People with hard floors, rugs and pets want their rooms swept and wiped daily without doing it themselves. They need a robot vacuum cleaner with a mop tank and a charging dock. It plans its route, also in dark rooms, stops at stairs, goes under furniture, and returns to charge by itself. It must turn on the spot between chair legs. The owner lifts out the dirt and the water by hand and clears hair from the brushes without tools. No water may run out while it stands.

It is a middle-priced product, and cost matters in every piece. 300,000 are made a year by a household-appliance maker with its own plastics moulding shop. Assembly is by hand, with no fitting or adjusting on the line. The dock takes the maker's existing wall adapter: 20 V, 1 A, with a 5.5 x 2.1 mm plug.

| Target | Limit |
|---|---|
| Height | at most 110 mm |
| Gap it drives through and turns in (soft bristles may touch) | 400 mm |
| Dock, width x depth x height | at most 150 x 130 x 105 mm |
| Mass with dock | at most 4.5 kg |
| Battery voltage | 14.4 V nominal |
| Rated power | 46 W |
| Run time at low suction | 2.5 h |
| Recharge | at most 10 h, at 5 to 40 °C |
| Suction at the fan, sealed | at least 3,500 Pa |
| Dirt / water held | at least 450 / 200 ml |
| Cruising speed | at least 0.25 m/s |
| Door sills | 18 mm |
| Mapping range | at least 7 m |
| Light emitted, if any | harmless to the eyes of children and pets |
| Stairs | stops before a drop |
| Standing | no wet patch |

The designer's answer:

**What the brief asks in numbers**

Running 2.5 h on a 14.4 V pack is a question of energy. Four cells in series and two in parallel hold 14.4 V x 5.2 Ah = 75 Wh, so low suction may draw 30 W on average. A single row of four would last half as long.

The hardest moment for the drive is the sill. I take 3.7 kg for the robot and 12 N on each drive wheel. A wheel of 35.6 mm radius on an 18 mm edge has a lever of 31 mm, so it needs 12 x 0.031 = 0.37 N m.

**Turning between chair legs**

| Choice | Taken | Set aside, and why |
|---|---|---|
| Plan | round, 350 mm, wheels on the diameter | square front of the same width: its corners swing at 247 mm radius, 494 mm across |
| Finding the way | spinning laser in a turret | camera: blind in the dark. The turret costs 18 mm of height, which the limit allows |
| Roller mount | floating housing | fixed roller: one height for hard floor and rug |
| Mop feed | air pump pressing water through wicks | open gravity drip: keeps running on the dock. Water pump: needs a wet coupling at the removable tank |

The wheels stand at mid-length with the roller between them. Behind the roller come bin, filter and blower, with the tank under the blower and round the bin's rear corners. The pack goes in front: 0.4 kg at 97 mm ahead of the axle outweighs 0.21 kg of water about 113 mm behind it. The main board lies above the pack.

**Wheels that follow the floor**

Each wheel sits on a 60.9 mm arm that is also its gearbox. The arm drops 27 mm. A spring pulls a horn on the arm with about 16 N, which gives 16 x 36.4 / 60.8 = 9.6 N at the wheel. That is less than the 12 N it carries, so at a standstill the arm rests on its upper stop. Standing, the inner bronze bush bears 12 x 15 / 12.5 = 14.4 N on 5 x 5 mm, or 0.6 MPa. At a peak of 0.7 N m the last gear's 43 N loads the outer one more: 43 x 22.8 / 12.5 = 78 N, or about 3 MPa.

The caster's cup has a sloping skid, and the bumper's lower strip is 21.9 mm up, clear of the sill.

| Axis | Needs | Gets |
|---|---|---|
| Wheel | 0.2 N m running, 0.37 on the sill | 20 mN m stall x 56 = 1.1 before losses; used to 0.7 |
| Roller | 0.05 N m at 1,000 rpm | 38 mN m x 7.7 = 0.29 before losses |
| Side brush | 0.05 N m at 150 rpm | 9 mN m x 48 = 0.43 before losses |
| Laser head | 0.003 N m at 300 rpm | 2 mN m x 5.8 = 0.012 |

At 0.7 N m the last wheel gear sees 0.7 / 0.0161 = 43 N on a tooth 4.5 mm wide. That is about 40 MPa in acetal, which yields at about 65, so it is acceptable for short peaks only.

**Dirt path**

The roller housing pivots 54 mm ahead of the roller, which sinks 2.4 mm and rises 4.7. A rubber bellows joins it to the bin. At 8 l/s the 70 x 18 mm inlet carries air at 6.3 m/s. A flap falls shut over the inlet when the air stops, so the bin can be carried without spilling. The air leaves through 49 slots with about 2,300 mm² between them, at 3.5 m/s.

Three rubber blades and three bristle strips slide into the roller's core. The guard below it unlatches with two fingers, which frees the roller for cleaning.

**Water**

The tank slides under the rear on rails and locks with two clips. Its front slopes at 45° up to 18.5 mm, in the middle and on both wings, so that a sill lifts it. Only air crosses the joint. The wicks' cups are slotted down to the tank's floor, so it can run empty. The cloth hangs on hook-and-loop tapes and its 4 mm pile is squeezed to 3.

**Pieces and how they are made**

At 300,000 a year moulds pay, and slides are cheaper than extra pieces.

| Pieces | Material | Process and what it asks |
|---|---|---|
| Chassis, shell, bumper, lid, tank | PC-ABS | injection moulding; draft on deep walls; one slide forms all exhaust slots |
| Hubs, bin lid, duct, small covers | ABS | injection moulding |
| Roller core | ABS | extruded and sawn; constant section |
| Wheel arms, gear cases | PA6-GF30 | injection moulding; stiff between shafts |
| Brush gear plate, laser frame and rotor | PBT-GF30 | injection moulding; does not swell in damp and so keeps its grip on the ball bearings |
| Gears, belt pulley, caster | acetal | injection moulding |
| Bin, laser hood, infrared window, dock body | PC | injection moulding |
| Board shield | PP | injection moulding |
| Tyres; bellows; grommets | NR; EPDM; silicone | pressed, then peeled off the tool |
| Roller blades | TPE | injection moulding |
| Gaskets, wicks, cloth | foam, felt, fabric | die cut |
| Wheel axle, caster stem | C10C steel | cold headed |
| Contacts, bumper spring | brass, bronze, 301 steel | stamped and bent |

Motors, blower, pump, pack, sensors, bearings, bristles and filter are bought.

**Leads that move**

Each wheel's cable enters through the arm's hollow pivot, so the swing only twists it. Power reaches the laser head between two coils and data returns by light, so no wire joins the head to the body. With wheel and brush motors stalled and the blower at its full 30 W the pack gives 2 x 1.2 + 3.2 + 0.7 + 2.1 = 8.4 A. The 5 V supply adds at most 5 x 2 / 14.4 = 0.7 A before its losses, which makes 9.1 A on a plug for 10 A. But the brush motors' stall currents hold at 12 V. Straight from a full pack of 16.8 V they rise to 3.9 x 16.8 / 12 = 5.5 A, and the sum to 2.4 + 5.5 + 1.8 + 0.6 = 10.3 A. So the controller must pulse these motors down to 12 V, which the model doesn't show yet.

**Building and repairing it**

Sensors, pump and speaker go into the chassis first. Wheel drives and brush unit enter from below; duct, blower and boards from above. Then come the shell, laser unit and bumper, then battery and bottom cover, and last the lid, roller and tank. Screws, snaps, press fits, glue and ultrasonic welds join the pieces, and none needs adjusting. Windows in the shell reach each wheel's spring and plug, so a wheel drive can be changed with the shell on. The plug's window lies under the front panel, though, whose six square clips may break when it is prised off. A new battery means pulling off the side brush, whose arms lie under the bottom cover, and then unscrewing the cover: eight screws in all.

**Check against the brief**

| Target | Verdict |
|---|---|
| Height | met: 97 mm |
| 400 mm gap | met: 350 mm body, about 359 across with bristles; turning, only bristles reach further |
| Dock | met: 136 x 115 x 91 mm, not counting the mat asked for below |
| Mass | met by estimate: 3.9 kg |
| Voltage | met: 14.4 V |
| Rated power 46 W | to be tested: the controller holds the blower to 25 W. At its full 30 W, with about 16 W for the other motors, losses included, nothing would be left for the electronics; now they have 46 - 25 - 16 = 5 W |
| 2.5 h | to be tested: needs an average of 30 W; at 46 W it runs 1.6 h |
| Recharge | to be tested: 5.2 Ah / 0.8 A = 6.5 h plus the taper; charger allows 0 to 45 °C. The dock's socket takes the adapter's 5.5 x 2.1 mm plug, and charging needs 16.8 x 0.8 = 13 W of its 20 before losses |
| Suction | to be tested: the blower is rated 4,000 Pa at 30 W, but at 25 W the sum gives 4,000 x (25 / 30)^(2/3) = 3,540 Pa, only 1% over the limit |
| Dirt | met: 189 x 48 x 54 mm = 490 ml ahead of the filter, less some 20 for the grips in the lid, and more beside the filter |
| Water | met by calculation: 153 cm² x 16 mm, about 240 ml, less what the ramp takes inside along 270 mm of front: 14 x 14 / 2 x 270 mm³ = 26 ml. That leaves about 210 ml |
| Speed | met by calculation: 74 rpm at 0.2 N m, with a quarter of the torque lost in the gears, gives 0.28 m/s |
| 18 mm sill | to be tested: torque suffices, but grip on a sharp edge is uncertain. With both wheels against it, it must reach 31 / 17.6 = 1.8, more than rubber's friction gives, so the 1.8 mm deep tread has to hook on or be made deeper. An upright tank front, 3 mm up, could catch on a narrow sill, so it has a ramp to 18.5 mm, with the cloth and its tapes set back behind it. Only 18 mm beside each wing stay upright, where the wing has already lifted the tank |
| Mapping range | met by the module's rating: 8 m |
| Light | met for the laser by its module's rating: Class 1; to be tested for the infrared lamps of dock and sensors |
| Stairs | to be tested: the front sensors stand in notches in the bumper's lower strip and look 19 mm ahead of the trailing caster roller; behind the strip it would be only 12. Stopping within 19 mm takes at least 0.28² / (2 x 0.019) = 2.1 m/s², and 24 N on the drive wheels at a friction of 0.5 give 24 x 0.5 / 3.7 = 3.2. Braking so takes 12 mm, which leaves 7 mm, or 25 ms, for sensor and controller. Just after reversing the roller stands only 5 mm behind the sensors, so the robot creeps until it trails again |
| No wet patch | likely missed, to be tested: the wicks may weep, and the damp cloth stays pressed on the floor. It needs wicks dense enough to hold back a full tank overnight and, against the cloth's damp, a waterproof mat under it at the dock; may that reach beyond the dock's 130 mm of depth? The model that follows has neither yet |
| Returns to charge by itself | to be tested: infrared beams from the dock guide it onto two sprung contacts |
| Hair cleared without tools | met for the roller; met by calculation for the side brush, which pulls off by hand. Two legs on its shaft snap under its hub. Each springs in by 0.28 mm at about 7.6 N, and on the slope of the barbs that makes a pull of about 2 x 7.6 = 15 N. A screw would need a tool, and would be a ninth at a battery change |
| Dirt and water out by hand | met: a 7 N pull lifts the bin past its latch, and 4 N on each of two clips frees the tank |
| Rugs | open: nothing lifts the damp cloth off them. The controller must steer round rugs while the tank is on, which takes sensors for rug and tank that the model lacks, or the tank needs a lift and a rug sensor; may the owner take it off to have them swept? |
| Cost | not costed: pieces, moulds and assembly time must be priced before release |

Some weak spots stay open. No sensor looks down behind, so the robot may reverse only over floor it has just crossed; the controller must hold it to that, or a rear sensor be added. At a standstill the suspension stays on its stop by a margin of only 1 to 2 N, since the arm's own weight adds to the spring's push. Driving forward at 0.2 N m pushes the wheel down with 0.2 / 0.0356 x 31 / 60.8 = 2.9 N more, so the body rises off the stop; how far must be tested, and the spring must pull about 3 N less. The chassis still has sharp inside corners, which raise stress in a fall; they need radii before the mould is cut.

design.py (build123d, millimetres) builds the pieces and their assembly, and ends with product, the parts list, where each made piece names the folder of its shop programs. Its other words: bodies: what moves as one, the first standing still; joins: how the copies of a body hold; joints: a tree, each at 0 in the pose drawn; stops: copies that meet at the end of a range; couples: gears, screws, belts and cables; followers: pushed along until they touch; rolls: how it runs on the floor; springs: their two ends; cables: drawn only; order: each copy with the way it comes from, and how far; show: about six seconds of the product at work; along: threaded on before the wire is fixed; bends: pressed aside as the other moves; limbs: a latch, tab or flap that bends as part of its piece; yearly: how many are made in a year; spec: the ratings, loads, sizes and flows of such a product; drives: what moves each axis. Part 1 of 5:

FILE: design.py
"""Robot vacuum cleaner with mop tank and charging dock. +y is forward, +x the robot's right, the floor is z = 0."""
import math

from build123d import *


SIDES = (1, -1)  # right, left
DRAFT, CUP_DRAFT = 0.6, 1  # degrees, on every moulded wall deeper than 3; on small cups that grip their cores
SHUT_DRAFT = 3  # at edges from which the mould's halves shut on each other
WALL = 3  # chassis and shell
MID = 2.4  # wheel housings and arms
THIN = 2  # covers and small housings
COVE = THIN / 2  # radius of the inside corners of cups and covers
PILOT, CLEAR, BOSS = 2.3, 3.2, 6.4  # for 2.9 thread-forming screws
SMALL_PILOT, SMALL_CLEAR, SMALL_BOSS = 1.75, 2.5, 5  # for 2.2 thread-forming screws
GRIP = 0.09  # by which a moulded seat is tight on its ball bearing
BARB, SNAP_PLAY = 0.5, 0.15  # how far the latch of a snap-in unit catches, and its room in the panel

# Body
BODY_R = 175
TOP = 79.2  # upper face of lid and front panel
DECK = 77  # upper face of the shell
CEILING = DECK - WALL
SKIRT = 24  # lower edge of the side wall, underside of the chassis' rim
PLATE = SKIRT + WALL
PANEL_R = 164
RIM_UNDER = 73.6  # underside of the rim
LEDGE = RIM_UNDER - 0.1  # the bumper's rim slides on it
SEAM_Y, SEAM_WING_Y, SEAM_X, SEAM_WING_X, SEAM_GAP = 45, 33.5, 113, 138, 0.8
GAP_Y, GAP_SLANT, GAP = -12.5, 22, 6  # the shell's ends at the panels' edge, their slant, and the gap to the bumper along y
VENTS, VENT_PITCH, VENT_Z, VENT_SLOT = 49, 3.3, 47, (31, 1.6)  # the exhaust's upright slots: their height and width
VENT_FADE = [(22, 1), (26, 1.2), (29, 1.4)]  # the slots at each end of the band, from the outermost in
KEY_Y, KEY_L, KEY_W, KEY_X = 122, 49, 18, 12
KEY_TRAVEL, KEY_PLAY = 0.25, 0.3  # the switches' stroke; room over the flange, so that no tolerance holds a key down
SHELL_GATE, CHASSIS_GATE, BIN_GATE, DOCK_GATE = (0, 101), (0, 55), (0, -52), (0, 212.5)  # what lies against them is relieved
HOOKS, HOOK_Z = [(146, 44), (80, 56), (25, 150)], 69  # the front panel's clips and the height at which they catch
LID_MAGNET_AT, LID_MAGNET_Z = (0, -140), DECK - 3.4  # keeps the lid shut upside down: about 3 N against 0.7
DIP_X, DIP_Z, SCOOP_Z = 26, DECK - 1.3, 73.8  # the finger dip in the rim, and its floor under the lid

# Chassis
BELLY, BELLY_R, BELLY_TOP_R, BELLY_BACK = 12, 143, 156, -41.5
FLOOR = BELLY + WALL
RIM_R = 168.3
COVER = BELLY - THIN  # floor clearance
TOWER_Z = 50
TOWERS = [(s * x, y) for x, y in ((57, 124.5), (158.5, 16), (148, -62), (66, -147)) for s in SIDES]
COVER_SCREWS = [(s * x, y) for x, y in ((98, 88), (80, 112), (28, 58)) for s in SIDES]
COVER_SEAT, TRUNNION_SCREWS = 14.6, [(s * 145.5, 71) for s in SIDES]
BAY_X, BAY_Y, BAY_Z = 69.6, (77, 116.2), 50  # takes a pack of up to 138 x 38 x 38
LEAD_BAY = (-82, -60, 73, 100)  # beside the pack, for the slack of its lead
BAY_WINDOW, BATTERY_LEADS = (-80.6, -74.4, 74.5, 87.5), [(-77.5, 81 + k * 3.96) for k in (1, 0, -1)]  # plus, thermistor, minus
PACK = (136.8, 37, 37)  # eight 18650 cells, 4S2P
PAD_X, PAD_Y, PAD_W, PAD_FOOT, PAD_SCREW_Y = 33, 129, 15, 23.5, 142.5
PAD_Z = 9.7
CLIFF_R, CLIFF_FRONT_R, CLIFF_ANGLES, CLIFF_SIZE, CLIFF_EAR, CLIFF_SEAT = 153, 161, (19, -19, 53.5, -53.5), (14, 7), 8, 33  # the front pair stands further out, with its ears turned inward
PUMP_AT, PORT_AT, SPEAKER_AT = (-126, -72), (-120, -101), (76, -114)
PUMP_Z, PUMP_EAR_Z, PUMP_EARS = PLATE + 0.3, 12, [(s * 9.6, 0) for s in SIDES]  # it hangs in its cradle by its ears
SPEAKER_SEAT, SPEAKER_EARS = PLATE + 7, [(0, s * 16.2) for s in SIDES]
EAR_T, PORT_LIP = 1.5, 1  # the ears of pump, speaker and bin sensor; the recess that the port seal buttons into

# Bumper
BUMPER_TRAVEL, BUMPER_SWAY = 4, (3, 2.1)  # straight back; to either side, and how far back that takes it
BUMPER_SCREW_R, BUMPER_SCREW_ANGLES, BUMPER_BOSS_H = 170.3, (13, -13, 42, -42, 81, -81), 7
GUIDE_R, GUIDE_ANGLES, GUIDE_D = 164.3, (30, -30, 73, -73), 3.5
FLAG_SEAT, FLAG_EAR, FORK_GAP = 31, 13, 9
FORK_Y, FORK_PEG, FORK_PLAY = (-4, 4.5), 2.4, 0.15  # a bumper sensor's rear and front faces lie between two pegs, which keep it from turning on its screw
NOSE_Y, LEAF_Z, EYE_Z, EYE_SIZE = 157, 35, 49, (56, 14)
WALL_EYE_ANGLE, WALL_PLUG, BEZEL = 78, (161.5, 36), (1.5, 0.8)  # the width and depth of the wall sensor's recess

# Drive wheels
WHEEL_D, WHEEL_W, WHEEL_X, HUB_D, HUB_SEAT, TREAD_BLOCKS = 70, 18, 117, 62, -12.8, 18
HUB_RIB, TYRE_STRETCH = (64.2, 3), 1.4  # the rib's diameter and width; the tyre is 2% under size
MODULE, PINION_TEETH, WHEEL_TEETH, SHIFT, FACE = 0.7, 12, 46, 0.25, 4.5
STAGE = MODULE * (PINION_TEETH + WHEEL_TEETH) / 2
ARM = 3 * STAGE
ARM_X, PIVOT_Z, DROP = 127, 31, 26  # the arm's inner face, its pivot, its swing in degrees
ARM_TILT = math.degrees(math.asin((WHEEL_D / 2 - PIVOT_Z) / ARM))
PIVOT_Y = ARM * math.cos(math.radians(ARM_TILT))
GEAR_Z = (3, 8, 13)  # the three stages, from the arm's inner face
GEAR_PIN, TRUNNION, CASE_R, NOSE_R = 2.5, 10, 19.4, 16.2
CASE_SCREWS, CASE_NOSE_SCREW = [(2.5 * STAGE, s * 17.2) for s in SIDES], (-10.5, 0)
HORN_L, HORN_W, HORN_LEAN = 37, 8, 10
TUNNEL_Z = WHEEL_D / 2 + CASE_R
TYRE_RELIEF = 28  # the well's front wall is open up to here, for the tyre moves forward as it drops
SPRING_X, SPRING_D, SPRING_WIRE, ANCHOR_Y, HORN_EYE = 137, 7, 0.9, -19, 2.5  # the hooks bear on the anchor's rear face and in the horn's eye
SPRING_COILS, SPRING_FREE, SPRING_TENSION = 57, 62.6, 4.5  # close wound, with its initial tension in N; the body's weight holds the arm on its upper stop
SPRING_Z = PIVOT_Z + HORN_L * math.cos(math.radians(HORN_LEAN))
SPRING_Y = PIVOT_Y + HORN_L * math.sin(math.radians(HORN_LEAN)) - HORN_EYE / 2
SWITCH_X, SWITCH_Y, SWITCH_PITCH = 131.5, 41.8, 6.5
CAN_D, CAN_L, CAN_SCREW, SHAFT_FLAT = 27.7, 32.6, 8, 0.3  # 360 and 365 motor cans; the flat on every motor shaft

# Caster
CASTER_Y, CASTER_R, CASTER_TRAIL, ROLLER_D, ROLLER_W, CASTER_TOP, STEM_TOP = 140, 20, 7, 20, 16, 24, 44
CASTER_SOLE, CASTER_RAMP = 4.5, 42  # the cup slopes up from the roller to 21, over a 20 sill

# Main brush
BRUSH_Y, BRUSH_Z, BRUSH_R, CORE_D, CORE_BORE, CORE_L, BRUSH_ROWS, CHEVRON = 10, 20, 20.5, 22, 13, 162, 3, 4.5  # the bristles sweep 0.5 deep
ROW_FOOT, ROW_NECK, ROW_PLAY = (8.45, 9.6, 3.9), 1.8, 0.15  # the T foot of blades and bristle strips: two radii and a width
CHAMBER_R, CHAMBER_X, CHAMBER_Z = 21, (-84.4, 100), 4.2
FLOAT_Y, FLOAT_Z, FLOAT_X, FLOAT = 64, 18, 58, (-2.5, 5)  # the roller sinks 2.4 and rises 4.7
BRUSH_BAY_X, BRUSH_BAY_Y = 103.6, 40.8
BRUSH_PLATE_X = CHAMBER_X[0] - 2.2
BRUSH_PINION_TEETH, BRUSH_GEAR_TEETH = 18, 36
BRUSH_MOTOR = (15, 35)  # ahead of and above the roller
BRUSH_EARS = [(24.5, FLOAT_Z - BRUSH_Z), (-24.5, FLOAT_Z - BRUSH_Z)]
BRUSH_TOP_EAR = (-4.5, 42)
LATCH_X, WIRE_X, WIRE_SPAN = 36, 28, 34
GUARD_RAMP = (34, 45, 11)  # from the guard's underside at this y, forward and up to above the bottom cover's face
PINCH_X, PINCH_Y, PINCH_CATCH, PINCH_TOP = (44, 46, 49.2, 51.2), (-17.7, -13.7), 9, 20  # the two legs of each of the guard's pinch latches
DOG = 6.8  # hexagon that drives the roller

# Side brush
SIDE_AT, SIDE_MODULE, SIDE_PINION_TEETH, SIDE_WHEEL_TEETH, SIDE_FACE = (102, 107), 0.5, 11, 40, 3.5
SIDE_STAGE = SIDE_MODULE * (SIDE_PINION_TEETH + SIDE_WHEEL_TEETH) / 2
SIDE_AXES = [(0, -SIDE_STAGE), (-SIDE_STAGE, -SIDE_STAGE), (-SIDE_STAGE, 0), (0, 0)]  # motor, two clusters, output
SIDE_EARS = [(17.5, 0), (-13, 18), (-25, -26)]
SIDE_GEAR_Z, SIDE_FLOOR, SIDE_JOINT, SIDE_NOSE = (39.5, 35.5, 31.5), 29, 43.5, 12
SIDE_HUB_Z, SIDE_ARM, TUFT_L, TUFT_DIP, TUFT_BEND, SIDE_SQUARE = 6.5, 24, 59, 12, 6.5, 4.1  # the floor bends the tufts; they reach 9 past the flank
SIDE_SQUARE_END, SIDE_SLIT = SIDE_HUB_Z - 2.5, (2.4, SIDE_HUB_Z + 3.1)  # the hub seats on the shaft's shoulder; the slit (width, top) leaves two legs that snap under the hub, and the gate lies in it

# Dust bin and blower
WELL_X, WELL_BACK, WELL_SILL = 103.3, -88.5, -84.3
SLOPE, SLOPE_Y, SLOPE_Z = 24, -22.5, (30, 62)  # the well's front wall leans over the brush
INLET_W, INLET_H, INLET_Z, BELLOWS_FLANGE = 70, 18, 47.5, 0.85
FOLD_T, FOLD_DEPTH, CUFF = 0.9, 5.8, 3  # two folds in rubber of 30 Shore A: about 7 N lift the brush all the way
BIN_X, BIN_WALL, BIN_RIM, BIN_LID, BIN_SEAL, BIN_HOOK_Y = 96.5, 2, CEILING - 3.2, CEILING - 2.2, 2.2, -48
BACK_LEAN, DUCT_Y, DUCT_X, DUCT_Z = 4, -85, 58, (PLATE + 1, 40)
GRILLE, GRILLE_Z, GASKET_SEAT = (24, 30), 49, 0.6
FILTER_X, FILTER_Y = 59, -69
BLOWER_Y, BLOWER_Z, BLOWER_R = -134.5, 42.2, 32
BLOWER_EARS, BLOWER_EAR_Z, GROMMET_H = [(40, -4), (-40, -4), (-23, -29)], 8, 4.2
DUCT_SCREWS = [(s * 31, -111) for s in SIDES]
BIN_CATCH, BIN_MAGNET_AT, LATCH_ROOT, LATCH_SWING = BIN_RIM - 12, (-80, -74.3), -25, 4.5
BIN_HOOK_W, BIN_GRIP_DEPTH, BIN_RIB = 17.2, 9, 1.4
BIN_SENSOR_AT, BIN_SENSOR_EAR, BIN_SENSOR_SEAT = (BIN_MAGNET_AT[0], WELL_BACK - 4.9), (0, -6.5), PLATE + 6
FLAP_X, FLAP_L, FLAP_T, FLAP_PIN, FLAP_UP, FLAP_OPEN = 37, 22.5, 1.5, 2.4, 11.5, 60  # its hinge lies FLAP_UP over the inlet's middle; 20 Pa of suction lift it
FLAP_SEAT = (FLAP_X + 0.3, FLAP_X + 2.3)
SADDLE_BORE, SADDLE_THROAT, SADDLE_BACK, SADDLE_SLIT = 2.6, 2.1, 2.6, (1.2, 4.3)  # the flap's pins snap in past a prong that the slit frees, and stay in when the bin is emptied

# Mop tank
TANK_Z, TANK_R, TANK_FRONT, TANK_NOTCH, TANK_WALL = (3, 21.8), (160, 169), -45, (113.5, -89), 2.5
TANK_RAMP, TANK_RAMP_X = 15.5, 95  # the rise and run of the slopes under the tank's front, and half the width of the middle one
RAIL_Y, RAIL_FLARE, FILL_AT, TANK_GRIP = (-86, -50), (7, 2.2), (0, -128), (24, -150)
CLIP_X, CLIP_L, CLIP_Z, CLIP_CATCH, CLIP_BARB, CLIP_SWING = (156, 158), 30, 13.5, -25, 1.5, 4.5  # a release clip on each wing
DRIPS, DRIP_SLOT = [(s * 55, -120) for s in SIDES], 2  # the wicks' cups are slotted down to the floor, so that the tank runs empty
TAPE, TAPES, HEM_TAPE, HEM_TAPE_AT = (16, 22), [(0, -135), (124, -73), (-124, -73)], (200, 12), (0, -112)
TAPE_T, CLOTH_T = 0.5, 4  # each half of a hook-and-loop fastener; the cloth's pile, which the tank squeezes to 3 on the floor
WELD_RIDGE = (0.7, 0.45)  # the energy director: foot and height

# Lidar
LIDAR_Y, RECESS_R, HEIGHT = 45, 45.8, 97
CAP_HALF, CAP_SIDE_R, CAP_CORNER_R, CAP_Z = 39.3, 55, 30.5, 89
SLOT_Z, POST_W = (79.8, 86.5), 4.4
COVER_BORE = (36.9, 34.2)  # radii under the slot and at the top
FLANGE_Z, LIDAR_BASE, BELT_Z, ROTOR_DECK, BEAM_Z = 72.3, 62, 68, 74, 84
LIDAR_MOTOR_X, BELT_D, ROTOR_PULLEY_R, MOTOR_PULLEY_R = 47, 1.5, 29, 5
LIDAR_LUGS = [(-37, 0), (27, 27.5), (27, -27.5)]
LIDAR_COVER_SCREWS = [(x, s * 38) for x in (-38, 44) for s in SIDES]  # their bosses stand clear of the blower's plug and leads
ROTOR_SCREW_R, OPTICS_X = 22, 13
ENCODER_LEG = (2.7, 3.4, 2.4)  # the interrupter's two latches: from its middle to their inner and outer faces, and their width
ENCODER_TEETH = [2, *[4] * 11]  # their widths; the narrow one marks the zero of each turn

# Lid hinges. Neck and stop bear the 13 N at the open lid's edge that tips the robot over, under 0.6 of their yield.
HINGE_X, HINGE_Y, HINGE_Z, HINGE_W, HINGE_PIN, LID_OPEN = 109, 58, 72, 10, 2.5, 100
HINGE_SEAT, HINGE_T, HINGE_TONGUE, CLAMP_T = HINGE_Z + HINGE_PIN / 2, 5, (-35, -23), 1.5
CLAMP_HOLES = [(t * 9.3, -8) for t in SIDES]
HINGE_SCREWS = [(s * HINGE_X + x, HINGE_Y + y) for s in SIDES for x, y in CLAMP_HOLES]

# Boards
BOARD_Z, BOARD_T = 59, 1.6
BOARD_OUTLINE = [(-82, 88), (-67, 88), (-67, 73.5), (-49.5, 73.5), (-49.5, 88), (82, 88), (82, 134), (62, 149), (-62, 149), (-82, 134)]
BOARD_SCREWS = [(s * x, y) for x, y in ((58, 102), (16, 143)) for s in SIDES]
BOARD_POST_HOLE = 8.5
SHIELD_Z, SHIELD_T = 68.5, 1.5
PLUGS = {  # sockets on the main board
    **{f"{side} {name}": (s * x, y) for s, side in zip(SIDES, ("right", "left"))
       for name, x, y in (("wheel", 76.5, 97), ("drop", 68.5, 92.6), ("front cliff", 33, 144.6), ("side cliff", 55, 144.6), ("bumper", 44, 144.6))},
    "main brush": (-76.5, 110.2), "pump": (-76.5, 120.3), "bin": (-76.5, 129), "side brush": (76.5, 111.5), "speaker": (76.5, 119), "wall": (76.5, 128),
    "battery": (-53.2, BATTERY_LEADS[1][1]), "lidar": (-22, 92.5), "blower": (56.5, 94.6), "pads": (-67.5, 139.5), "receiver": (67.5, 139), "keys": (0, 145.6),
}
KEY_BOARD, KEY_BOARD_Z, KEY_BOARD_T, KEY_SCREW_X = (64, 24), 70, 1.2, 27
SWITCH_H, KEY_PLUG = 4.3, (0, 8.6)

# Dock
DOCK_W, DOCK_D, DOCK_H, DOCK_R, DOCK_Y, DOCK_CAP = 136, 57, 91, 19, 204.5, 2.6
DOCK_BASE, TONGUE_X, TONGUE_Y = 5, 49, 119
DOCK_SCREWS = [(s * 50, DOCK_Y + t * 14) for s in SIDES for t in SIDES]
DOCK_FEET = [(s * x, y) for x, y in ((34, DOCK_Y + 19), (21, 168)) for s in SIDES]
DOCK_BOARD, DOCK_BOARD_Y, DOCK_BOARD_Z, JACK_Z = (84, 56), 208, 10, 20
BEAM_X, BEAM_Y, MASK_L, BEAM_SLIT = 14, 18, 26, 2.4  # the three beacon lamps on the board, and the mask ahead of them
MASK_SCREWS = [(s * 28.6, BEAM_Y) for s in SIDES]
DOCK_PLUGS = {"supply": (-20, -19), "contacts": (20, -19)}
CONTACT_SCREW_Y, CONTACT_W = 185, 9

# Bent strips: thickness, width, inner radius, then straights and bends in turn
PAD_STRIP = (0.5, PAD_W, 0.5, [7, 90, PAD_W - 2, 90, PAD_FOOT - PAD_Z - 1.5, -90, 9])
LEAF_STRIP = (0.4, 7, 2, [4, -40, 46, 7.4, 18, 7.4, 46, -40, 4])
CONTACT_STRIP = (0.8, CONTACT_W, 1.7, [53, 50, 7.1, -100, 4.6])  # presses on its pad with 1 N
PAD_HOLE = PAD_SCREW_Y - PAD_Y - PAD_STRIP[3][2] / 2 - 2 * PAD_STRIP[2] - PAD_STRIP[0]  # along the foot
CONTACT_Z = DOCK_BASE - THIN - CONTACT_STRIP[0]


def rad(degrees):
    return math.radians(degrees)


def tan(degrees):
    return math.tan(rad(degrees))


def bearing_to(radius, angle):
    """The point at that radius and angle to the right of straight ahead."""
    return radius * math.sin(rad(angle)), radius * math.cos(rad(angle))


def facing(radius, angle, z=0):
    """A place on the body whose y axis points outward."""
    return Location((*bearing_to(radius, angle), z), (0, 0, -angle))


def shifted(points, x, y):
    return [(px + x, py + y) for px, py in points]


def slope_y(z, inward=0):
    """The well's leaning front wall at height z, or a plane that far inside it."""
    return SLOPE_Y + (z - SLOPE_Z[0]) * tan(SLOPE) - inward / math.cos(rad(SLOPE))


def back_y(z, forward=0):
    """The blower duct's leaning face at height z, or a plane that far ahead of it."""
    return DUCT_Y - (z - PLATE) * tan(BACK_LEAN) + forward


INLET = Plane(origin=(0, slope_y(INLET_Z), INLET_Z), x_dir=(1, 0, 0), z_dir=(0, -math.cos(rad(SLOPE)), math.sin(rad(SLOPE))))  # z into the bin
OUTLET = Plane(origin=(0, back_y(GRILLE_Z), GRILLE_Z), x_dir=(-1, 0, 0), z_dir=(0, math.cos(rad(BACK_LEAN)), math.sin(rad(BACK_LEAN))))  # z into the bin
FLAP = INLET.location * Location((0, FLAP_UP, BIN_SEAL + BIN_WALL + FLAP_T))  # on the flap's hinge
MOUTH = -10.5  # the brush housing's mouth, from the inlet
FRONT = Plane(origin=(0, 0, 0), x_dir=(-1, 0, 0), z_dir=(0, 1, 0))  # sketches seen from ahead: height is y, z runs forward


# ---------------------------------------------------------------- sketches and features

def rect(x0, x1, y0, y1, r=0):
    with BuildSketch() as outline:
        with Locations(((x0 + x1) / 2, (y0 + y1) / 2)):
            RectangleRounded(abs(x1 - x0), abs(y1 - y0), r) if r else Rectangle(abs(x1 - x0), abs(y1 - y0))
    return outline.sketch


def centred(width, height, r=0, at=(0, 0)):
    return rect(at[0] - width / 2, at[0] + width / 2, at[1] - height / 2, at[1] + height / 2, r)


def disc(d, *centres):
    with BuildSketch() as outline:
        with Locations(*(centres or [(0, 0)])):
            Circle(d / 2)
    return outline.sketch


def slot(length, width, at=(0, 0), angle=0):
    with BuildSketch() as outline:
        with Locations(at):
            SlotOverall(length, width, rotation=angle)
    return outline.sketch


def poly(*points, r=0):
    turning = sum(a[0] * b[1] - a[1] * b[0] for a, b in zip(points, points[1:] + points[:1]))
    with BuildSketch() as outline:
        Polygon(*(points if turning > 0 else points[::-1]), align=None)
        if r:
            fillet(outline.vertices(), r)
    return outline.sketch


def hexagon(across_flats):
    with BuildSketch() as outline:
        RegularPolygon(across_flats / 2, 6, major_radius=False)
    return outline.sketch


def band(*circles):
    """The outline that a band takes round circles (x, y, r), listed anticlockwise."""
    pairs = list(zip(circles, circles[1:] + circles[:1]))
    normals = [math.atan2(b[1] - a[1], b[0] - a[0]) - math.acos((a[2] - b[2]) / math.dist(a[:2], b[:2])) for a, b in pairs]
    on = lambda circle, angle: (circle[0] + circle[2] * math.cos(angle), circle[1] + circle[2] * math.sin(angle))
    with BuildSketch() as outline:
        with BuildLine():
            for (a, b), here, following in zip(pairs, normals, normals[1:] + normals[:1]):
                Line(on(a, here), on(b, here))
                ThreePointArc(on(b, here), on(b, here + (following - here) % math.tau / 2), on(b, following))
        make_face()
    return outline.sketch


def arch(y, z, r, foot):
    """A half round about (y, z) on legs that spread down to foot."""
    dy, dz = r * math.cos(rad(1)), r * math.sin(rad(1))
    spread = dy + (z + dz - foot) * tan(1)
    with BuildSketch() as outline:
        with BuildLine():
            Polyline((y - dy, z + dz), (y - spread, foot), (y + spread, foot), (y + dy, z + dz))
            ThreePointArc((y + dy, z + dz), (y, z + r), (y - dy, z + dz))
        make_face()
    return outline.sketch


def teeth(module, count, shift=0.0):
    """A 20 degree involute gear with one tooth on +x, and a backlash of 0.15 modules."""
    pitch, pressure = module * count / 2, rad(20)
    base, tip, root = pitch * math.cos(pressure), pitch + module * (1 + shift), pitch - module * (1.25 - shift)
    involute = lambda angle: math.tan(angle) - angle
    half = lambda r: (math.pi / 2 - 0.075 + 2 * shift * math.tan(pressure)) / count + involute(pressure) - involute(math.acos(min(1, base / r)))
    start = max(base, root)
    flank = (start, 0.55 * start + 0.45 * tip, tip)
    on = lambda r, angle: Vector(r * math.cos(angle), r * math.sin(angle))
    edges, step = [], math.tau / count
    for middle in (k * step for k in range(count)):
        for s in SIDES:
            edges.append(Edge.make_three_point_arc(*(on(r, middle + s * half(r)) for r in flank)))
            if root < base:
                edges.append(Edge.make_line(on(root, middle + s * half(base)), on(base, middle + s * half(base))))
        edges.append(Edge.make_three_point_arc(*(on(tip, middle + s * half(tip)) for s in (-1, 0, 1))))
        edges.append(Edge.make_three_point_arc(on(root, middle + half(start)), on(root, middle + step / 2), on(root, middle + step - half(start))))
    with BuildSketch() as outline:
        make_face(edges)
    return outline.sketch


def prism(outline, z0, z1, lean=None, on=Plane.XY):
    """The outline extruded from z0 to z1. It narrows on the way by lean, or by the usual draft if it is deeper than 3."""
    lean = DRAFT * (abs(z1 - z0) > 3.001) if lean is None else lean
    way, solids = on.z_dir * math.copysign(1, z1 - z0), []
    for face in (f for sketch in (outline if isinstance(outline, list) else [outline]) for f in sketch.faces()):
        solid = Solid.extrude(face.moved(on.offset(z0).location), on.z_dir * (z1 - z0))
        if lean:
            sides = [f for f in solid.faces() if abs(f.normal_at().dot(way)) < 0.5]
            solid = solid.draft(sides, Plane(origin=on.offset(z0).origin, z_dir=way), lean)
        solids.append(solid)
    return solids


def block(outline, z0, z1, lean=None, on=Plane.XY):
    return prism(outline, z0, z1, lean, on)[0]


def pad(outline, z0, z1, lean=None, on=Plane.XY):
    add(prism(outline, z0, z1, lean, on))


def pocket(outline, z0, z1, lean=None, on=Plane.XY):
    add(prism(outline, z0, z1, lean, on), mode=Mode.SUBTRACT)


def cut(*solids):
    add(list(solids), mode=Mode.SUBTRACT)


def coved(outline, z0, z1, lean=None):
    """The room of a pocket whose floor, at z1, meets its walls in a radius."""
    room = block(outline, z0, z1, lean)
    return room.fillet(COVE, room.faces().sort_by(Axis.Z)[-1 if z1 > z0 else 0].edges())


def turned(*points):
    """The solid that the section (r, z) makes about the z axis."""
    return Solid.revolve(poly(*points).face().moved(Plane.XZ.location), 360, Axis.Z)


def lead_in(d, z, way, *centres, size=0.4):
    """Chamfers the mouths, at height z, of bores that run on up (way 1) or down (way -1)."""
    cone = turned((0, z), (d / 2 + size, z), (d / 2, z + way * size), (0, z + way * size))
    cut(*(cone.moved(Location(centre)) for centre in centres or [(0, 0)]))


def spigot(d, z0, z1, size=0.4):
    """A round end from z0 to its chamfered tip at z1."""
    add(turned((0, z0), (d / 2, z0), (d / 2, z1 - math.copysign(size, z1 - z0)), (d / 2 - size, z1), (0, z1)))


def across(section, x0, x1, z0, z1):
    """A section (y, z) extruded from x0 to x1, with ends that are drafted from z0 toward z1."""
    return (block(section, min(x0, x1) - 1, max(x0, x1) + 1, 0, Plane.YZ) & block(rect(x0, x1, -250, 250), z0, z1, DRAFT)).solid()


def vault(x0, x1, y, z, r, foot):
    return across(arch(y, z, r, foot), x0, x1, foot, z + r + 1)


def bent_strip(thickness, width, radius, run, base=0):
    """A strip bent in the xz plane. Its straight number base starts at the origin and lies along +x on z = 0."""
    at, heading, faces, starts = Vector(0, 0), 0, [], []
    for k, value in enumerate(run):
        here = Location(at, (0, 0, heading))
        if k % 2 == 0:
            starts.append(here)
            faces.append(rect(0, value, 0, thickness).face().moved(here))
            at += Vector(value, 0).rotate(Axis.Z, heading)
        else:
            centre = Vector(0, thickness + radius if value > 0 else -radius)
            swing = lambda point, share: centre + (Vector(point) - centre).rotate(Axis.Z, value * share)
            arcs = [Edge.make_three_point_arc(*(swing((0, y), share) for share in (0, 0.5, 1))) for y in (0, thickness)]
            ends = [Edge.make_line(swing((0, 0), share), swing((0, thickness), share)) for share in (0, 1)]
            faces.append(Face(Wire(arcs + ends)).moved(here))
            at += swing((0, 0), 1).rotate(Axis.Z, heading)
            heading += value
    pieces = [block(face.moved(starts[base].inverse()), -width / 2, width / 2, 0, Plane.XZ) for face in faces]
    return pieces[0].fuse(*pieces[1:]).clean()


# ---------------------------------------------------------------- chassis and covers

def belly(drop=0):
    """The dish under the front of the chassis, lowered by drop and carried on up past the rim."""
    flare = (BELLY_TOP_R - BELLY_R) / (SKIRT - BELLY)
    foot = BELLY_R + 0.3 * drop
    return turned((0, BELLY - drop), (foot, BELLY - drop), (foot + 20 * flare, BELLY - drop + 20), (0, BELLY - drop + 20))


def brush_bay():
    """The opening for the brush unit, under the well's leaning wall."""
    low, high = SLOPE_Z
    section = poly((slope_y(low, -WALL) - 0.25, BELLY - 1), (BRUSH_BAY_Y + 0.3, BELLY - 1), (BRUSH_BAY_Y - 0.4, CEILING + 1),
                   (slope_y(high, -WALL) + 0.2, CEILING + 1), (slope_y(high, -WALL), high), (slope_y(low, -WALL), low))
    return across(section, -BRUSH_BAY_X, BRUSH_BAY_X, BELLY - 1, CEILING + 1)


def inlet_hole(margin, z0, z1):
    """The dirt passage through a leaning wall."""
    window = block(centred(INLET_W + 2 * margin + 4, INLET_H + 2 * margin), z0, z1, 0, INLET)
    return (window & block(centred(INLET_W + 2 * margin + 0.5, 200), 25, 70)).solid()


def gear_tunnel(s, grow=0):
    return poly(*((s * x, y) for x, y in ((ARM_X - 1 - grow, -25 - grow), (ARM_X + 22 + grow, -25 - grow), (ARM_X + 22 + grow, 52 + grow),
                                         (ARM_X + 13.8 + grow, 52 + grow), (ARM_X + 13.8 + grow, 78.5 + grow), (ARM_X - 1 - grow, 78.5 + grow))))


def inner_saddle(s):
    return vault(s * 80, s * 86, PIVOT_Y, PIVOT_Z, TRUNNION / 2 + 0.1, BELLY - 1)


def anchor_window(s):
    return rect(s * (SPRING_X - 2.4), s * (SPRING_X + 2.4), ANCHOR_Y - 3.5, ANCHOR_Y)


def rail_window(s):
    return rect(s * (WELL_X + 2.7), s * (TANK_NOTCH[0] - 0.5), *RAIL_Y)


def rail(s):
    """The tank's tongue rides on it; its mouth flares down."""
    (mouth, end), (run, drop), top = RAIL_Y, RAIL_FLARE, TANK_Z[1] - 0.1
    section = poly((mouth + 0.2, top - drop), (mouth + run, top), (end - 0.2, top), (end - 0.2, top - THIN), (mouth + run, top - THIN), (mouth + 0.2, top - drop - THIN))
    return block(section, s * (WELL_X + 2), s * (TANK_NOTCH[0] - 0.7), 0, Plane.YZ)


def over_rail(s):
    """The room between a rail and its window in the floor."""
    (mouth, _), (run, drop), top = RAIL_Y, RAIL_FLARE, TANK_Z[1] - 0.1
    section = poly((mouth - 1, PLATE), (mouth - 1, top - drop), (mouth + 0.2, top - drop), (mouth + run, top), (0, top), (0, PLATE))
    return (block(rail_window(s), PLATE, top - drop - 1) & block(section, -200, 200, 0, Plane.YZ)).solid()


def bumper_room(d, centre, outward=0):
    """What a pin or boss of the bumper sweeps: a fan that opens rearward, in whose point the spring centres it."""
    (x, y), (side, back) = centre, BUMPER_SWAY
    return band(*((x + dx, y - dy, d / 2) for dx, dy in ((0, 0), (min(outward, -side), back), (0, BUMPER_TRAVEL), (max(outward, side), back))))


def cliff_r(angle, along=0):
    """How far out a cliff sensor stands, or a point that far along its ear."""
    return CLIFF_FRONT_R - along if angle in CLIFF_ANGLES[:2] else CLIFF_R + along


def cliff_window(angle, play):
    return centred(CLIFF_SIZE[0] + play, CLIFF_SIZE[1] + play, 1).moved(facing(cliff_r(angle), angle))


def pad_window(s):
    return centred(PAD_W + 0.8, PAD_W + 0.8, at=(s * PAD_X, PAD_Y))


def flag_at(s):
    """Where a bumper sensor stands, behind the flag on the front guide pin."""
    x, y = bearing_to(GUIDE_R, s * GUIDE_ANGLES[0])
    return x, y - 6


def make_chassis():
    roof = TUNNEL_Z + MID
    low, high = SLOPE_Z
    caster = (0, CASTER_Y)
    pump_bosses, speaker_bosses, sensor_boss = shifted(PUMP_EARS, *PUMP_AT), shifted(SPEAKER_EARS, *SPEAKER_AT), shifted([BIN_SENSOR_EAR], *BIN_SENSOR_AT)
    with BuildPart() as chassis:
        # rim, rear floor and belly
        notches = [bumper_room(6.6, bearing_to(BUMPER_SCREW_R, a)) for a in BUMPER_SCREW_ANGLES]
        pad(disc(2 * RIM_R) + (disc(2 * BODY_R - 5.2) & rect(-200, 200, -200, -18)) - notches, SKIRT, PLATE)
        add(belly() & block(rect(-200, 200, BELLY_BACK, 200), SKIRT, BELLY - 1))
        pad(rect(-WELL_X - 2.9, WELL_X + 2.9, WELL_SILL - WALL, -20), SKIRT, BELLY)
        cut(belly(-WALL) & block(rect(-200, 200, BELLY_BACK + WALL, 200), PLATE + 1, FLOOR - 1))
        # bin well, wheel housings, battery bay, caster dome and the tunnels of the brush arms, solid at first
        pad(rect(-WELL_X - 2.8, WELL_X + 2.8, BELLY_BACK + 1, -4), FLOOR, PLATE, 0.7)
        pad(rect(-WELL_X - 2.7, WELL_X + 2.7, WELL_BACK - 2.7, -4), PLATE, CEILING - 0.1)
        housings = []
        for s in SIDES:
            housings += [vault(s * (BRUSH_BAY_X - 1.5), s * (ARM_X + 3), 0, WHEEL_D / 2, WHEEL_D / 2 + 1.5 + MID, BELLY),
                         block(gear_tunnel(s, MID), BELLY, roof), vault(s * 81.2, s * ARM_X, PIVOT_Y, PIVOT_Z, NOSE_R + 0.8 + MID, BELLY),
                         vault(s * (ARM_X + 10), s * (ARM_X + 19.9), PIVOT_Y, PIVOT_Z, TRUNNION / 2 + MID, BELLY),
                         block(rect(s * (FLOAT_X - 15), s * (FLOAT_X + 15), BRUSH_BAY_Y - 2, FLOAT_Y + 5.2, 1), BELLY, FLOAT_Z + 5.5),
                         block(rect(s * (BRUSH_BAY_X - 1), s * (ARM_X + 1), 30, 46), BELLY, TYRE_RELIEF + WALL)]
        housings += [block(rect(-BAY_X - WALL, BAY_X + WALL, BAY_Y[0] - WALL, BAY_Y[1] + WALL, 4), BELLY, BAY_Z + WALL),
                     block(rect(*(v + way * MID for v, way in zip(LEAD_BAY, (-1, 1, -1, 1))), 4), BELLY, BAY_Z + WALL),
                     block(rect(-82, 82, BRUSH_BAY_Y - 1, GUARD_RAMP[1] + 3.6), BELLY, FLOOR + 1.4),
                     block(disc(2 * (CASTER_R + 1.2 + WALL), caster), BELLY, CASTER_TOP + 1 + WALL),
                     block(rect(-FLOAT_X + 14, FLOAT_X - 14, BRUSH_BAY_Y - 2, BRUSH_BAY_Y + 2.4), BELLY, 34)]
        # posts and bosses
        side_posts = shifted(SIDE_EARS, *SIDE_AT)
        blower_posts = shifted(BLOWER_EARS, 0, BLOWER_Y)
        blower_seat = BLOWER_Z + BLOWER_EAR_Z - 1.5
        cliff_bosses = [bearing_to(cliff_r(a, CLIFF_EAR), a) for a in CLIFF_ANGLES]
        flag_bosses = [(flag_at(s)[0] - s * FLAG_EAR, flag_at(s)[1] - 2) for s in SIDES]
        pad_bosses = [(s * PAD_X, PAD_SCREW_Y) for s in SIDES]
        housings += prism(disc(11.6, *TOWERS[:4]), BELLY, TOWER_Z) + prism(disc(8, *side_posts), BELLY, SIDE_JOINT - THIN)
        housings += prism(disc(SMALL_BOSS + 0.4, *cliff_bosses), BELLY, CLIFF_SEAT) + prism(disc(SMALL_BOSS + 0.4, *flag_bosses), BELLY, FLAG_SEAT)
        housings += prism(disc(SMALL_BOSS + 0.2, *pad_bosses), BELLY, PAD_FOOT)
        # webs that tie posts to the walls beside them
        for s, (x, y), (flank_x, flank_y) in zip(SIDES, TOWERS[:2], TOWERS[2:4]):
            housings += prism([rect(x - 4.6, x + 4.6, y - 7, y - 2), rect(flank_x - s * 8.5, flank_x - s * 2, flank_y - 2.3, flank_y + 2.3)], BELLY, TOWER_Z - 1)
        (outer_x, outer_y), _, (inner_x, inner_y) = side_posts
        housings += prism([rect(inner_x - 6, inner_x, inner_y - 2.2, inner_y + 2.2) + rect(inner_x - 1, inner_x + 5.5, inner_y - 4.4, inner_y - 0.4),
                           slot(9.4, 5, (outer_x + 1.8, outer_y + 1.6), 42)], BELLY, SIDE_JOINT - THIN - 1)
        housings += prism(rect(-15, 15, BAY_Y[1] + 2, BAY_Y[1] + 6), BELLY, CASTER_TOP + WALL)
        inside = belly(-WALL / 2) + block(centred(400, 400), SKIRT + WALL / 2, 90, 0)
        add([solid & inside for solid in housings])
        pad(disc(11.6, *TOWERS[4:]), PLATE, TOWER_Z)
        pad(disc(8, *blower_posts), PLATE, blower_seat)
        pad(disc(BOSS, *DUCT_SCREWS), PLATE, DUCT_Z[1] - THIN)
        pad([rect(x - s * 3, x + s * 8, y - 5, y + 4.5) & disc(2 * RIM_R - 3) for s, (x, y) in zip(SIDES, TRUNNION_SCREWS)], PLATE, PLATE + 2.5)
        pad(disc(BOSS, *BOARD_SCREWS[:2]), BAY_Z + WALL, BOARD_Z)
        pad(disc(7.6, *BOARD_SCREWS[2:]), CASTER_TOP + 1 + WALL, BOARD_Z)
        pad(disc(14, *COVER_SCREWS), FLOOR, COVER_SEAT + THIN)
        pad(disc(BOSS, *COVER_SCREWS), COVER_SEAT + THIN, COVER_SEAT + 10)
        pad(disc(16, caster), CASTER_TOP + 1 + WALL, CASTER_TOP + 8.2)
        pad(disc(10, caster), CASTER_TOP + 8.2, STEM_TOP - 2.2)
        # the wall that carries bumper spring and dock receiver
        pad(rect(-9, 9, NOSE_Y - 3, NOSE_Y + 0.5) + rect(-2.6, 2.6, NOSE_Y - 8, NOSE_Y - 1), CASTER_TOP + 1 + WALL, EYE_Z + 6)
        pad(rect(-8, 8, NOSE_Y - 1, NOSE_Y + 1.6), CASTER_TOP + 1 + WALL, LEAF_Z - LEAF_STRIP[1] / 2 - 0.1)
        # ribs, exhaust baffles, walls behind shell and bumper, seats of pump, speaker and bin sensor
        ribs = [rect(x - 0.8, x + 0.8, BRUSH_BAY_Y + 1, BAY_Y[0] - 1) for x in (-39, -13, 13, 39)]
        pad(ribs, FLOOR, 26)
        pad([rect(s * 103, s * 105.4, -135, WELL_BACK - 1) for s in SIDES], PLATE, 64)
        rear_wall, front_wall = (disc(2 * BODY_R - 6) - disc(2 * BODY_R - 12)) & rect(-200, 200, -200, -30), disc(2 * RIM_R - 1) - disc(2 * RIM_R - 6)
        pad(front_wall & rect(-200, 200, -26, 4), PLATE, 70)
        pad((rear_wall & rect(-104.5, 104.5, -200, 0)) - centred(16, 30, at=blower_posts[2]), PLATE, 31)
        pad(rear_wall - rect(-104, 104, -200, 0), PLATE, 70)
        pad([front_wall & poly((0, 0), bearing_to(200, s * a), bearing_to(200, s * b)) for s in SIDES for a, b in ((35, 39), (45, 57), (63, 69))], PLATE, 70)
        cradle = [rect(PUMP_AT[0] + s * 6.2, PUMP_AT[0] + s * 8.2, PUMP_AT[1] - 8, PUMP_AT[1] + 14) for s in SIDES]
        pad(disc(SMALL_BOSS + 0.4, *pump_bosses) + cradle, PLATE, PUMP_Z + PUMP_EAR_Z)
        pad(disc(29, SPEAKER_AT) + disc(SMALL_BOSS + 0.4, *speaker_bosses) - disc(25, SPEAKER_AT), PLATE, SPEAKER_SEAT)
        pad(disc(SMALL_BOSS + 0.2, *sensor_boss), PLATE, BIN_SENSOR_SEAT)
        # pegs behind the outer leg and ahead of the inner leg of each bumper sensor
        peg_x, peg_off = FORK_GAP / 2 + FORK_PEG, FORK_PLAY + FORK_PEG / 2
        pegs = [peg for s in SIDES for peg in shifted([(s * peg_x, FORK_Y[0] - peg_off), (-s * peg_x, FORK_Y[1] + peg_off)], *flag_at(s))]
        pad(disc(FORK_PEG, *pegs), PLATE, FLAG_SEAT)
        # hollows from above
        section = poly((WELL_SILL + 0.2, FLOOR), (slope_y(low) - 0.2, FLOOR), (slope_y(low), low), (slope_y(high), high), (slope_y(high) + 0.15, CEILING),
                       (WELL_BACK - 0.5, CEILING), (WELL_BACK, PLATE), (WELL_SILL, PLATE))
        cut(across(section, -WELL_X - 0.5, WELL_X + 0.5, CEILING, FLOOR))
        pocket(disc(9, BIN_GATE), FLOOR, FLOOR - 0.6)
        pocket(rect(-DUCT_X - 0.9, DUCT_X + 0.9, WELL_BACK - 6, WELL_BACK + 2), CEILING, PLATE)
        pad([rect(s * (BIN_X + 0.1), s * (WELL_X + 1), y - 1, y + 1) for s in SIDES for y in (-70, -32)], FLOOR, 50)
        # hollows from below
        rooms = [brush_bay(), block(rect(-BAY_X, BAY_X, *BAY_Y, 1.6), BELLY - 1, BAY_Z), block(disc(2 * (CASTER_R + 1.2), caster), BELLY - 1, CASTER_TOP + 1),
                 block(rect(*LEAD_BAY, 1.6), BELLY - 1, BAY_Z), block(rect(CHAMBER_X[0] - 3.5, CHAMBER_X[1] + 3, BRUSH_BAY_Y - 1, GUARD_RAMP[1] + 1.3), BELLY - 1, FLOOR - 0.8)]
        for s in SIDES:
            rooms += [vault(s * (WHEEL_X - WHEEL_W / 2 - 2), s * (ARM_X + 0.6), 0, WHEEL_D / 2, WHEEL_D / 2 + 1.5, BELLY - 1),
                      block(gear_tunnel(s), BELLY - 1, TUNNEL_Z), vault(s * 84.5, s * (ARM_X + 2), PIVOT_Y, PIVOT_Z, NOSE_R + 0.8, BELLY - 1),
                      block(rect(s * (WHEEL_X - WHEEL_W / 2 - 2), s * (ARM_X + 0.6), 30, 46), BELLY - 1, TYRE_RELIEF),
                      vault(s * (ARM_X + 10), s * (ARM_X + 17.5), PIVOT_Y, PIVOT_Z, TRUNNION / 2 + 0.1, BELLY - 1), inner_saddle(s),
                      block(rect(s * (FLOAT_X - 12.4), s * (FLOAT_X + 12.4), BRUSH_BAY_Y - 3, FLOAT_Y - 5), BELLY - 1, FLOAT_Z + 3.5),
                      block(rect(s * (FLOAT_X - 6.5), s * (FLOAT_X + 6.5), FLOAT_Y - 6, FLOAT_Y), BELLY - 1, FLOAT_Z + 3.5),
                      vault(s * (FLOAT_X - 12.4), s * (FLOAT_X + 12.4), FLOAT_Y, FLOAT_Z, 2.6, BELLY - 1)]
        for solid in rooms:
            cut(solid)
        cut(inlet_hole(1.7, -WALL - 1, 1))
        pocket(disc(7.4, *TOWERS), BELLY - 1, TOWER_Z - THIN)
        pocket(disc(4.4, *side_posts), BELLY - 1, SIDE_JOINT - 14)
        pocket(disc(4.4, *blower_posts), SKIRT, blower_seat - 11.5)
        pocket(disc(4, *BOARD_SCREWS[2:]), CASTER_TOP, BOARD_Z - 10)
        pocket(disc(10, *COVER_SCREWS), BELLY, COVER_SEAT)
        pocket(disc(11.6, caster), CASTER_TOP, CASTER_TOP + 6.4)
        pad(disc(7.4, caster), CASTER_TOP + 6.4, CASTER_TOP + 6)  # a small thrust face, on which the cup swivels lightly
        # spring anchors, pins of the drop switches, slots for the horns
        horn_stop = PIVOT_Y - (roof - PIVOT_Z) * tan(DROP - HORN_LEAN) - HORN_W / 2 / math.cos(rad(DROP - HORN_LEAN))
        pocket([rect(s * (ARM_X + 1.8), s * (ARM_X + 11.6), horn_stop, 72) for s in SIDES], TUNNEL_Z, roof)
        pad([rect(s * (SPRING_X - 2.2), s * (SPRING_X + 2.2), ANCHOR_Y - 0.3, ANCHOR_Y + 8) for s in SIDES], roof, SPRING_Z - 4)
        pad([rect(s * (SPRING_X - 1.85), s * (SPRING_X + 1.85), ANCHOR_Y - 0.3, ANCHOR_Y + 3.3) for s in SIDES], SPRING_Z - 4, SPRING_Z + 2)  # the neck, inside the hook
        pocket([anchor_window(s) for s in SIDES], TUNNEL_Z, SPRING_Z + 2)
        pad([rect(s * (SPRING_X - 1.75), s * (SPRING_X + 1.75), ANCHOR_Y - 3, ANCHOR_Y + 3.2) for s in SIDES], SPRING_Z + 2, SPRING_Z + 4.5)
        pad(disc(1.95, *[(s * (SWITCH_X + t * SWITCH_PITCH / 2), SWITCH_Y) for s in SIDES for t in SIDES]), roof, roof + 5)
        # rails, catches and end stops for the mop tank
        cut(*(over_rail(s) for s in SIDES))
        add([rail(s) for s in SIDES])
        catch = CLIP_X[1] + 0.3
        pad([poly(*((s * (catch + dx), CLIP_CATCH - 0.2 - dy) for dx, dy in ((0, 0), (4, 0), (4, 4.5), (2, 4.5), (0, 2)))) for s in SIDES], SKIRT, CLIP_Z + 2)
        pad([rect(s * (WELL_X + 2), s * (TANK_NOTCH[0] - 0.7), TANK_FRONT - 3.95, TANK_FRONT - 2) for s in SIDES], SKIRT, TANK_Z[1] - 0.1)
        # openings; the rear guides of the bumper run out through the rim
        guides = [bumper_room(GUIDE_D + 0.2, bearing_to(GUIDE_R, a), outward) for a, outward in zip(GUIDE_ANGLES, (0, 0, 7, -7))]
        pocket(guides + [disc(6, PORT_AT)], SKIRT, PLATE)
        pocket(disc(8, PORT_AT), SKIRT, SKIRT + PORT_LIP)
        pocket([cliff_window(a, 0.6) for a in CLIFF_ANGLES] + [pad_window(s) for s in SIDES] + [disc(15, SIDE_AT)], BELLY - 1, PLATE + 0.5, 0)
        pocket(rect(*BAY_WINDOW, 1), BAY_Z, BAY_Z + WALL)
        pocket(disc(CLEAR, *TOWERS), TOWER_Z - THIN, TOWER_Z)
        pocket(disc(5.25, caster), CASTER_TOP + 6, STEM_TOP)
        # pilot holes
        pilots = [(PILOT, side_posts, SIDE_JOINT - THIN, -10), (PILOT, blower_posts, blower_seat, -9.3), (PILOT, DUCT_SCREWS, DUCT_Z[1] - THIN, -10), (PILOT, BOARD_SCREWS, BOARD_Z, -7.5),
                  (PILOT, COVER_SCREWS, COVER_SEAT, 8.5), (SMALL_PILOT, cliff_bosses, CLIFF_SEAT, -6), (SMALL_PILOT, flag_bosses, FLAG_SEAT, -6), (SMALL_PILOT, pad_bosses, PAD_FOOT, -6.8)]
        pilots += [(SMALL_PILOT, TRUNNION_SCREWS, SKIRT, WALL + 2.5), (SMALL_PILOT, pump_bosses, PUMP_Z + PUMP_EAR_Z, -6), (SMALL_PILOT, speaker_bosses, SPEAKER_SEAT, -5.8),
                   (SMALL_PILOT, sensor_boss, BIN_SENSOR_SEAT, -5.8)]
        cut(*(hole for d, points, z, depth in pilots for hole in prism(disc(d, *points), z, z + depth)))
        pocket(rect(-10, 10, LEAF_Z - LEAF_STRIP[1] / 2 - 0.1, EYE_Z + 7), NOSE_Y, NOSE_Y + 2, on=FRONT)
        pocket(disc(SMALL_PILOT, (0, LEAF_Z), (0, EYE_Z)), NOSE_Y, NOSE_Y - 6.8, on=FRONT)
    return chassis.part


def cover_ribs():
    """Ribs of the bottom cover (outline, top) that keep the pivots of wheel arms and brush housing in their saddles."""
    under_trunnion, stop_y, ribs = PIVOT_Z - TRUNNION / 2 - 0.1, GUARD_RAMP[1] + 2.5, []
    for s in SIDES:
        ribs += [(rect(s * 82, s * 84.2, PIVOT_Y - 4.8, PIVOT_Y + 4.8), under_trunnion), (rect(s * (ARM_X + 14.1), s * (ARM_X + 16.3), PIVOT_Y - 3, PIVOT_Y + 3), under_trunnion),
                 (rect(s * (FLOAT_X - 6), s * (FLOAT_X + 6), stop_y, stop_y + THIN), FLOAT_Z - 1.5 + (FLOAT_Y - stop_y) * tan(FLOAT[0]))]
        ribs += [(centred(THIN, 4.8, at=(s * FLOAT_X + t * 9.5, FLOAT_Y)), FLOAT_Z - 2.6) for t in SIDES]
    return ribs

def make_bottom_cover():
    with BuildPart() as cover:
        add(belly(THIN) & block(centred(400, 400), COVER, SKIRT - THIN, 0))
        pad(disc(2 * BELLY_TOP_R + 4) + [disc(2 * GUIDE_R) & rect(s * 125, s * 160, 64, 95) for s in SIDES], SKIRT - THIN, SKIRT)
        cut(belly())
        pocket(rect(-200, 200, -200, 44) + rect(CHAMBER_X[0] - 4, CHAMBER_X[1] + 4, 0, GUARD_RAMP[1] + 1.5), COVER - 1, SKIRT + 1, 0)
        openings = [rect(s * (ARM_X - 1), s * 170, 0, 54) + rect(s * (ARM_X - 1), s * (ARM_X + 12), 0, 76) for s in SIDES]
        openings += [cliff_window(a, 0.6) for a in CLIFF_ANGLES] + [pad_window(s) for s in SIDES] + [disc(2 * CASTER_R + 2.4, (0, CASTER_Y)), disc(24, SIDE_AT)]
        pocket(openings, COVER - 1, SKIRT + 1, 0)
        add([block(outline, COVER, top) & belly(THIN / 2) for outline, top in cover_ribs()])
        pad(disc(9.7, *COVER_SCREWS), BELLY, COVER_SEAT)
        pocket(disc(6.2, *COVER_SCREWS), COVER, COVER_SEAT - THIN)
        pocket(disc(CLEAR, *COVER_SCREWS), COVER_SEAT - THIN, COVER_SEAT)
        pocket(disc(SMALL_CLEAR, *TRUNNION_SCREWS), SKIRT - THIN, SKIRT)
        pocket(disc(9, CHASSIS_GATE), BELLY, BELLY - 0.6)
    return cover.part


def rim_section(inner_r, top):
    """Side wall and stepped rim, shared by shell and bumper."""
    wall_top, shoulder = BODY_R - 0.55, 75.3
    with BuildSketch() as section:
        with BuildLine():
            Polyline((BODY_R - 2.2, shoulder), (169.6, shoulder + 0.4), (168.4, top), (inner_r, top), (inner_r, RIM_UNDER), (wall_top - 2.2, RIM_UNDER),
                     (BODY_R - 2.2, SKIRT), (BODY_R - 0.7, SKIRT), (BODY_R, SKIRT + 1), (wall_top, shoulder - 1.7))
            TangentArc((wall_top, shoulder - 1.7), (BODY_R - 2.2, shoulder), tangent=(-tan(DRAFT), 1))
        make_face()
    return section.sketch.face().moved(Plane.XZ.location)


def behind_gap(ahead=0):
    """All that lies behind the slanted ends of the shell's wall, or behind a line that far ahead of them."""
    corner = lambda x: GAP_Y + ahead - (x - PANEL_R) * tan(GAP_SLANT)
    return poly((-190, -190), (190, -190), (190, corner(190)), (150, corner(150)), (-150, corner(150)), (-190, corner(190)))


def behind_ends(ahead=0):
    """The same as a solid, whose faces lean forward on the way down."""
    low = SKIRT - 1
    return block(behind_gap(ahead + (DECK - low) * tan(SHUT_DRAFT) / math.cos(rad(GAP_SLANT))), low, DECK + 1, SHUT_DRAFT)


def shell_core(grow=0, top=RIM_UNDER):
    """The room inside the side wall."""
    radius = lambda z: BODY_R - 2.2 + grow - 0.55 * (z - SKIRT) / (RIM_UNDER - SKIRT)
    return turned((0, SKIRT - 20), (radius(SKIRT - 20), SKIRT - 20), (radius(top), top), (0, top))


def lidar_flange(grow=0):
    return rect(-46.5 - grow, 65 + grow, -47 - grow, 47 + grow, 8 + grow)


def vent_slots(stock=0):
    """They run straight back through the rear wall, as the mould's slide draws."""
    sizes = [*VENT_FADE, *[VENT_SLOT] * (VENTS - 2 * len(VENT_FADE)), *VENT_FADE[::-1]]
    places = [(k - (VENTS - 1) / 2) * VENT_PITCH for k in range(VENTS)]
    return [block(slot(high - 2 * stock, wide - 2 * stock, (x, VENT_Z), 90), math.sqrt((BODY_R - 6) ** 2 - x ** 2), BODY_R + 5, 0, Plane.XZ) for x, (high, wide) in zip(places, sizes)]


def lidar_window():
    """Open from above over the lidar's socket and the way of its lead, until the lidar cover goes on."""
    x, y = PLUGS["lidar"]
    return block(rect(x - 10.5, x + 12, LIDAR_Y + 20, y + 8, 3), DECK, LIDAR_BASE - 3, SHUT_DRAFT)


def latch_nose():
    """The section (y, z) of the bin latch's nose: sloped both ways, so that a pull of 7 N on the bin's grip frees it."""
    edge = back_y(BIN_RIM, BIN_SEAL) - 1.4
    return [(edge, CEILING), (edge + 1.4, DECK - 1.65), (edge + 1.4, DECK - 1.35), (edge, DECK)]


def hinge_slot(s):
    return block(rect(s * HINGE_X - HINGE_W / 2 - 0.5, s * HINGE_X + HINGE_W / 2 + 0.5, 18, HINGE_Y + 7.7), DECK, HINGE_SEAT - 4)
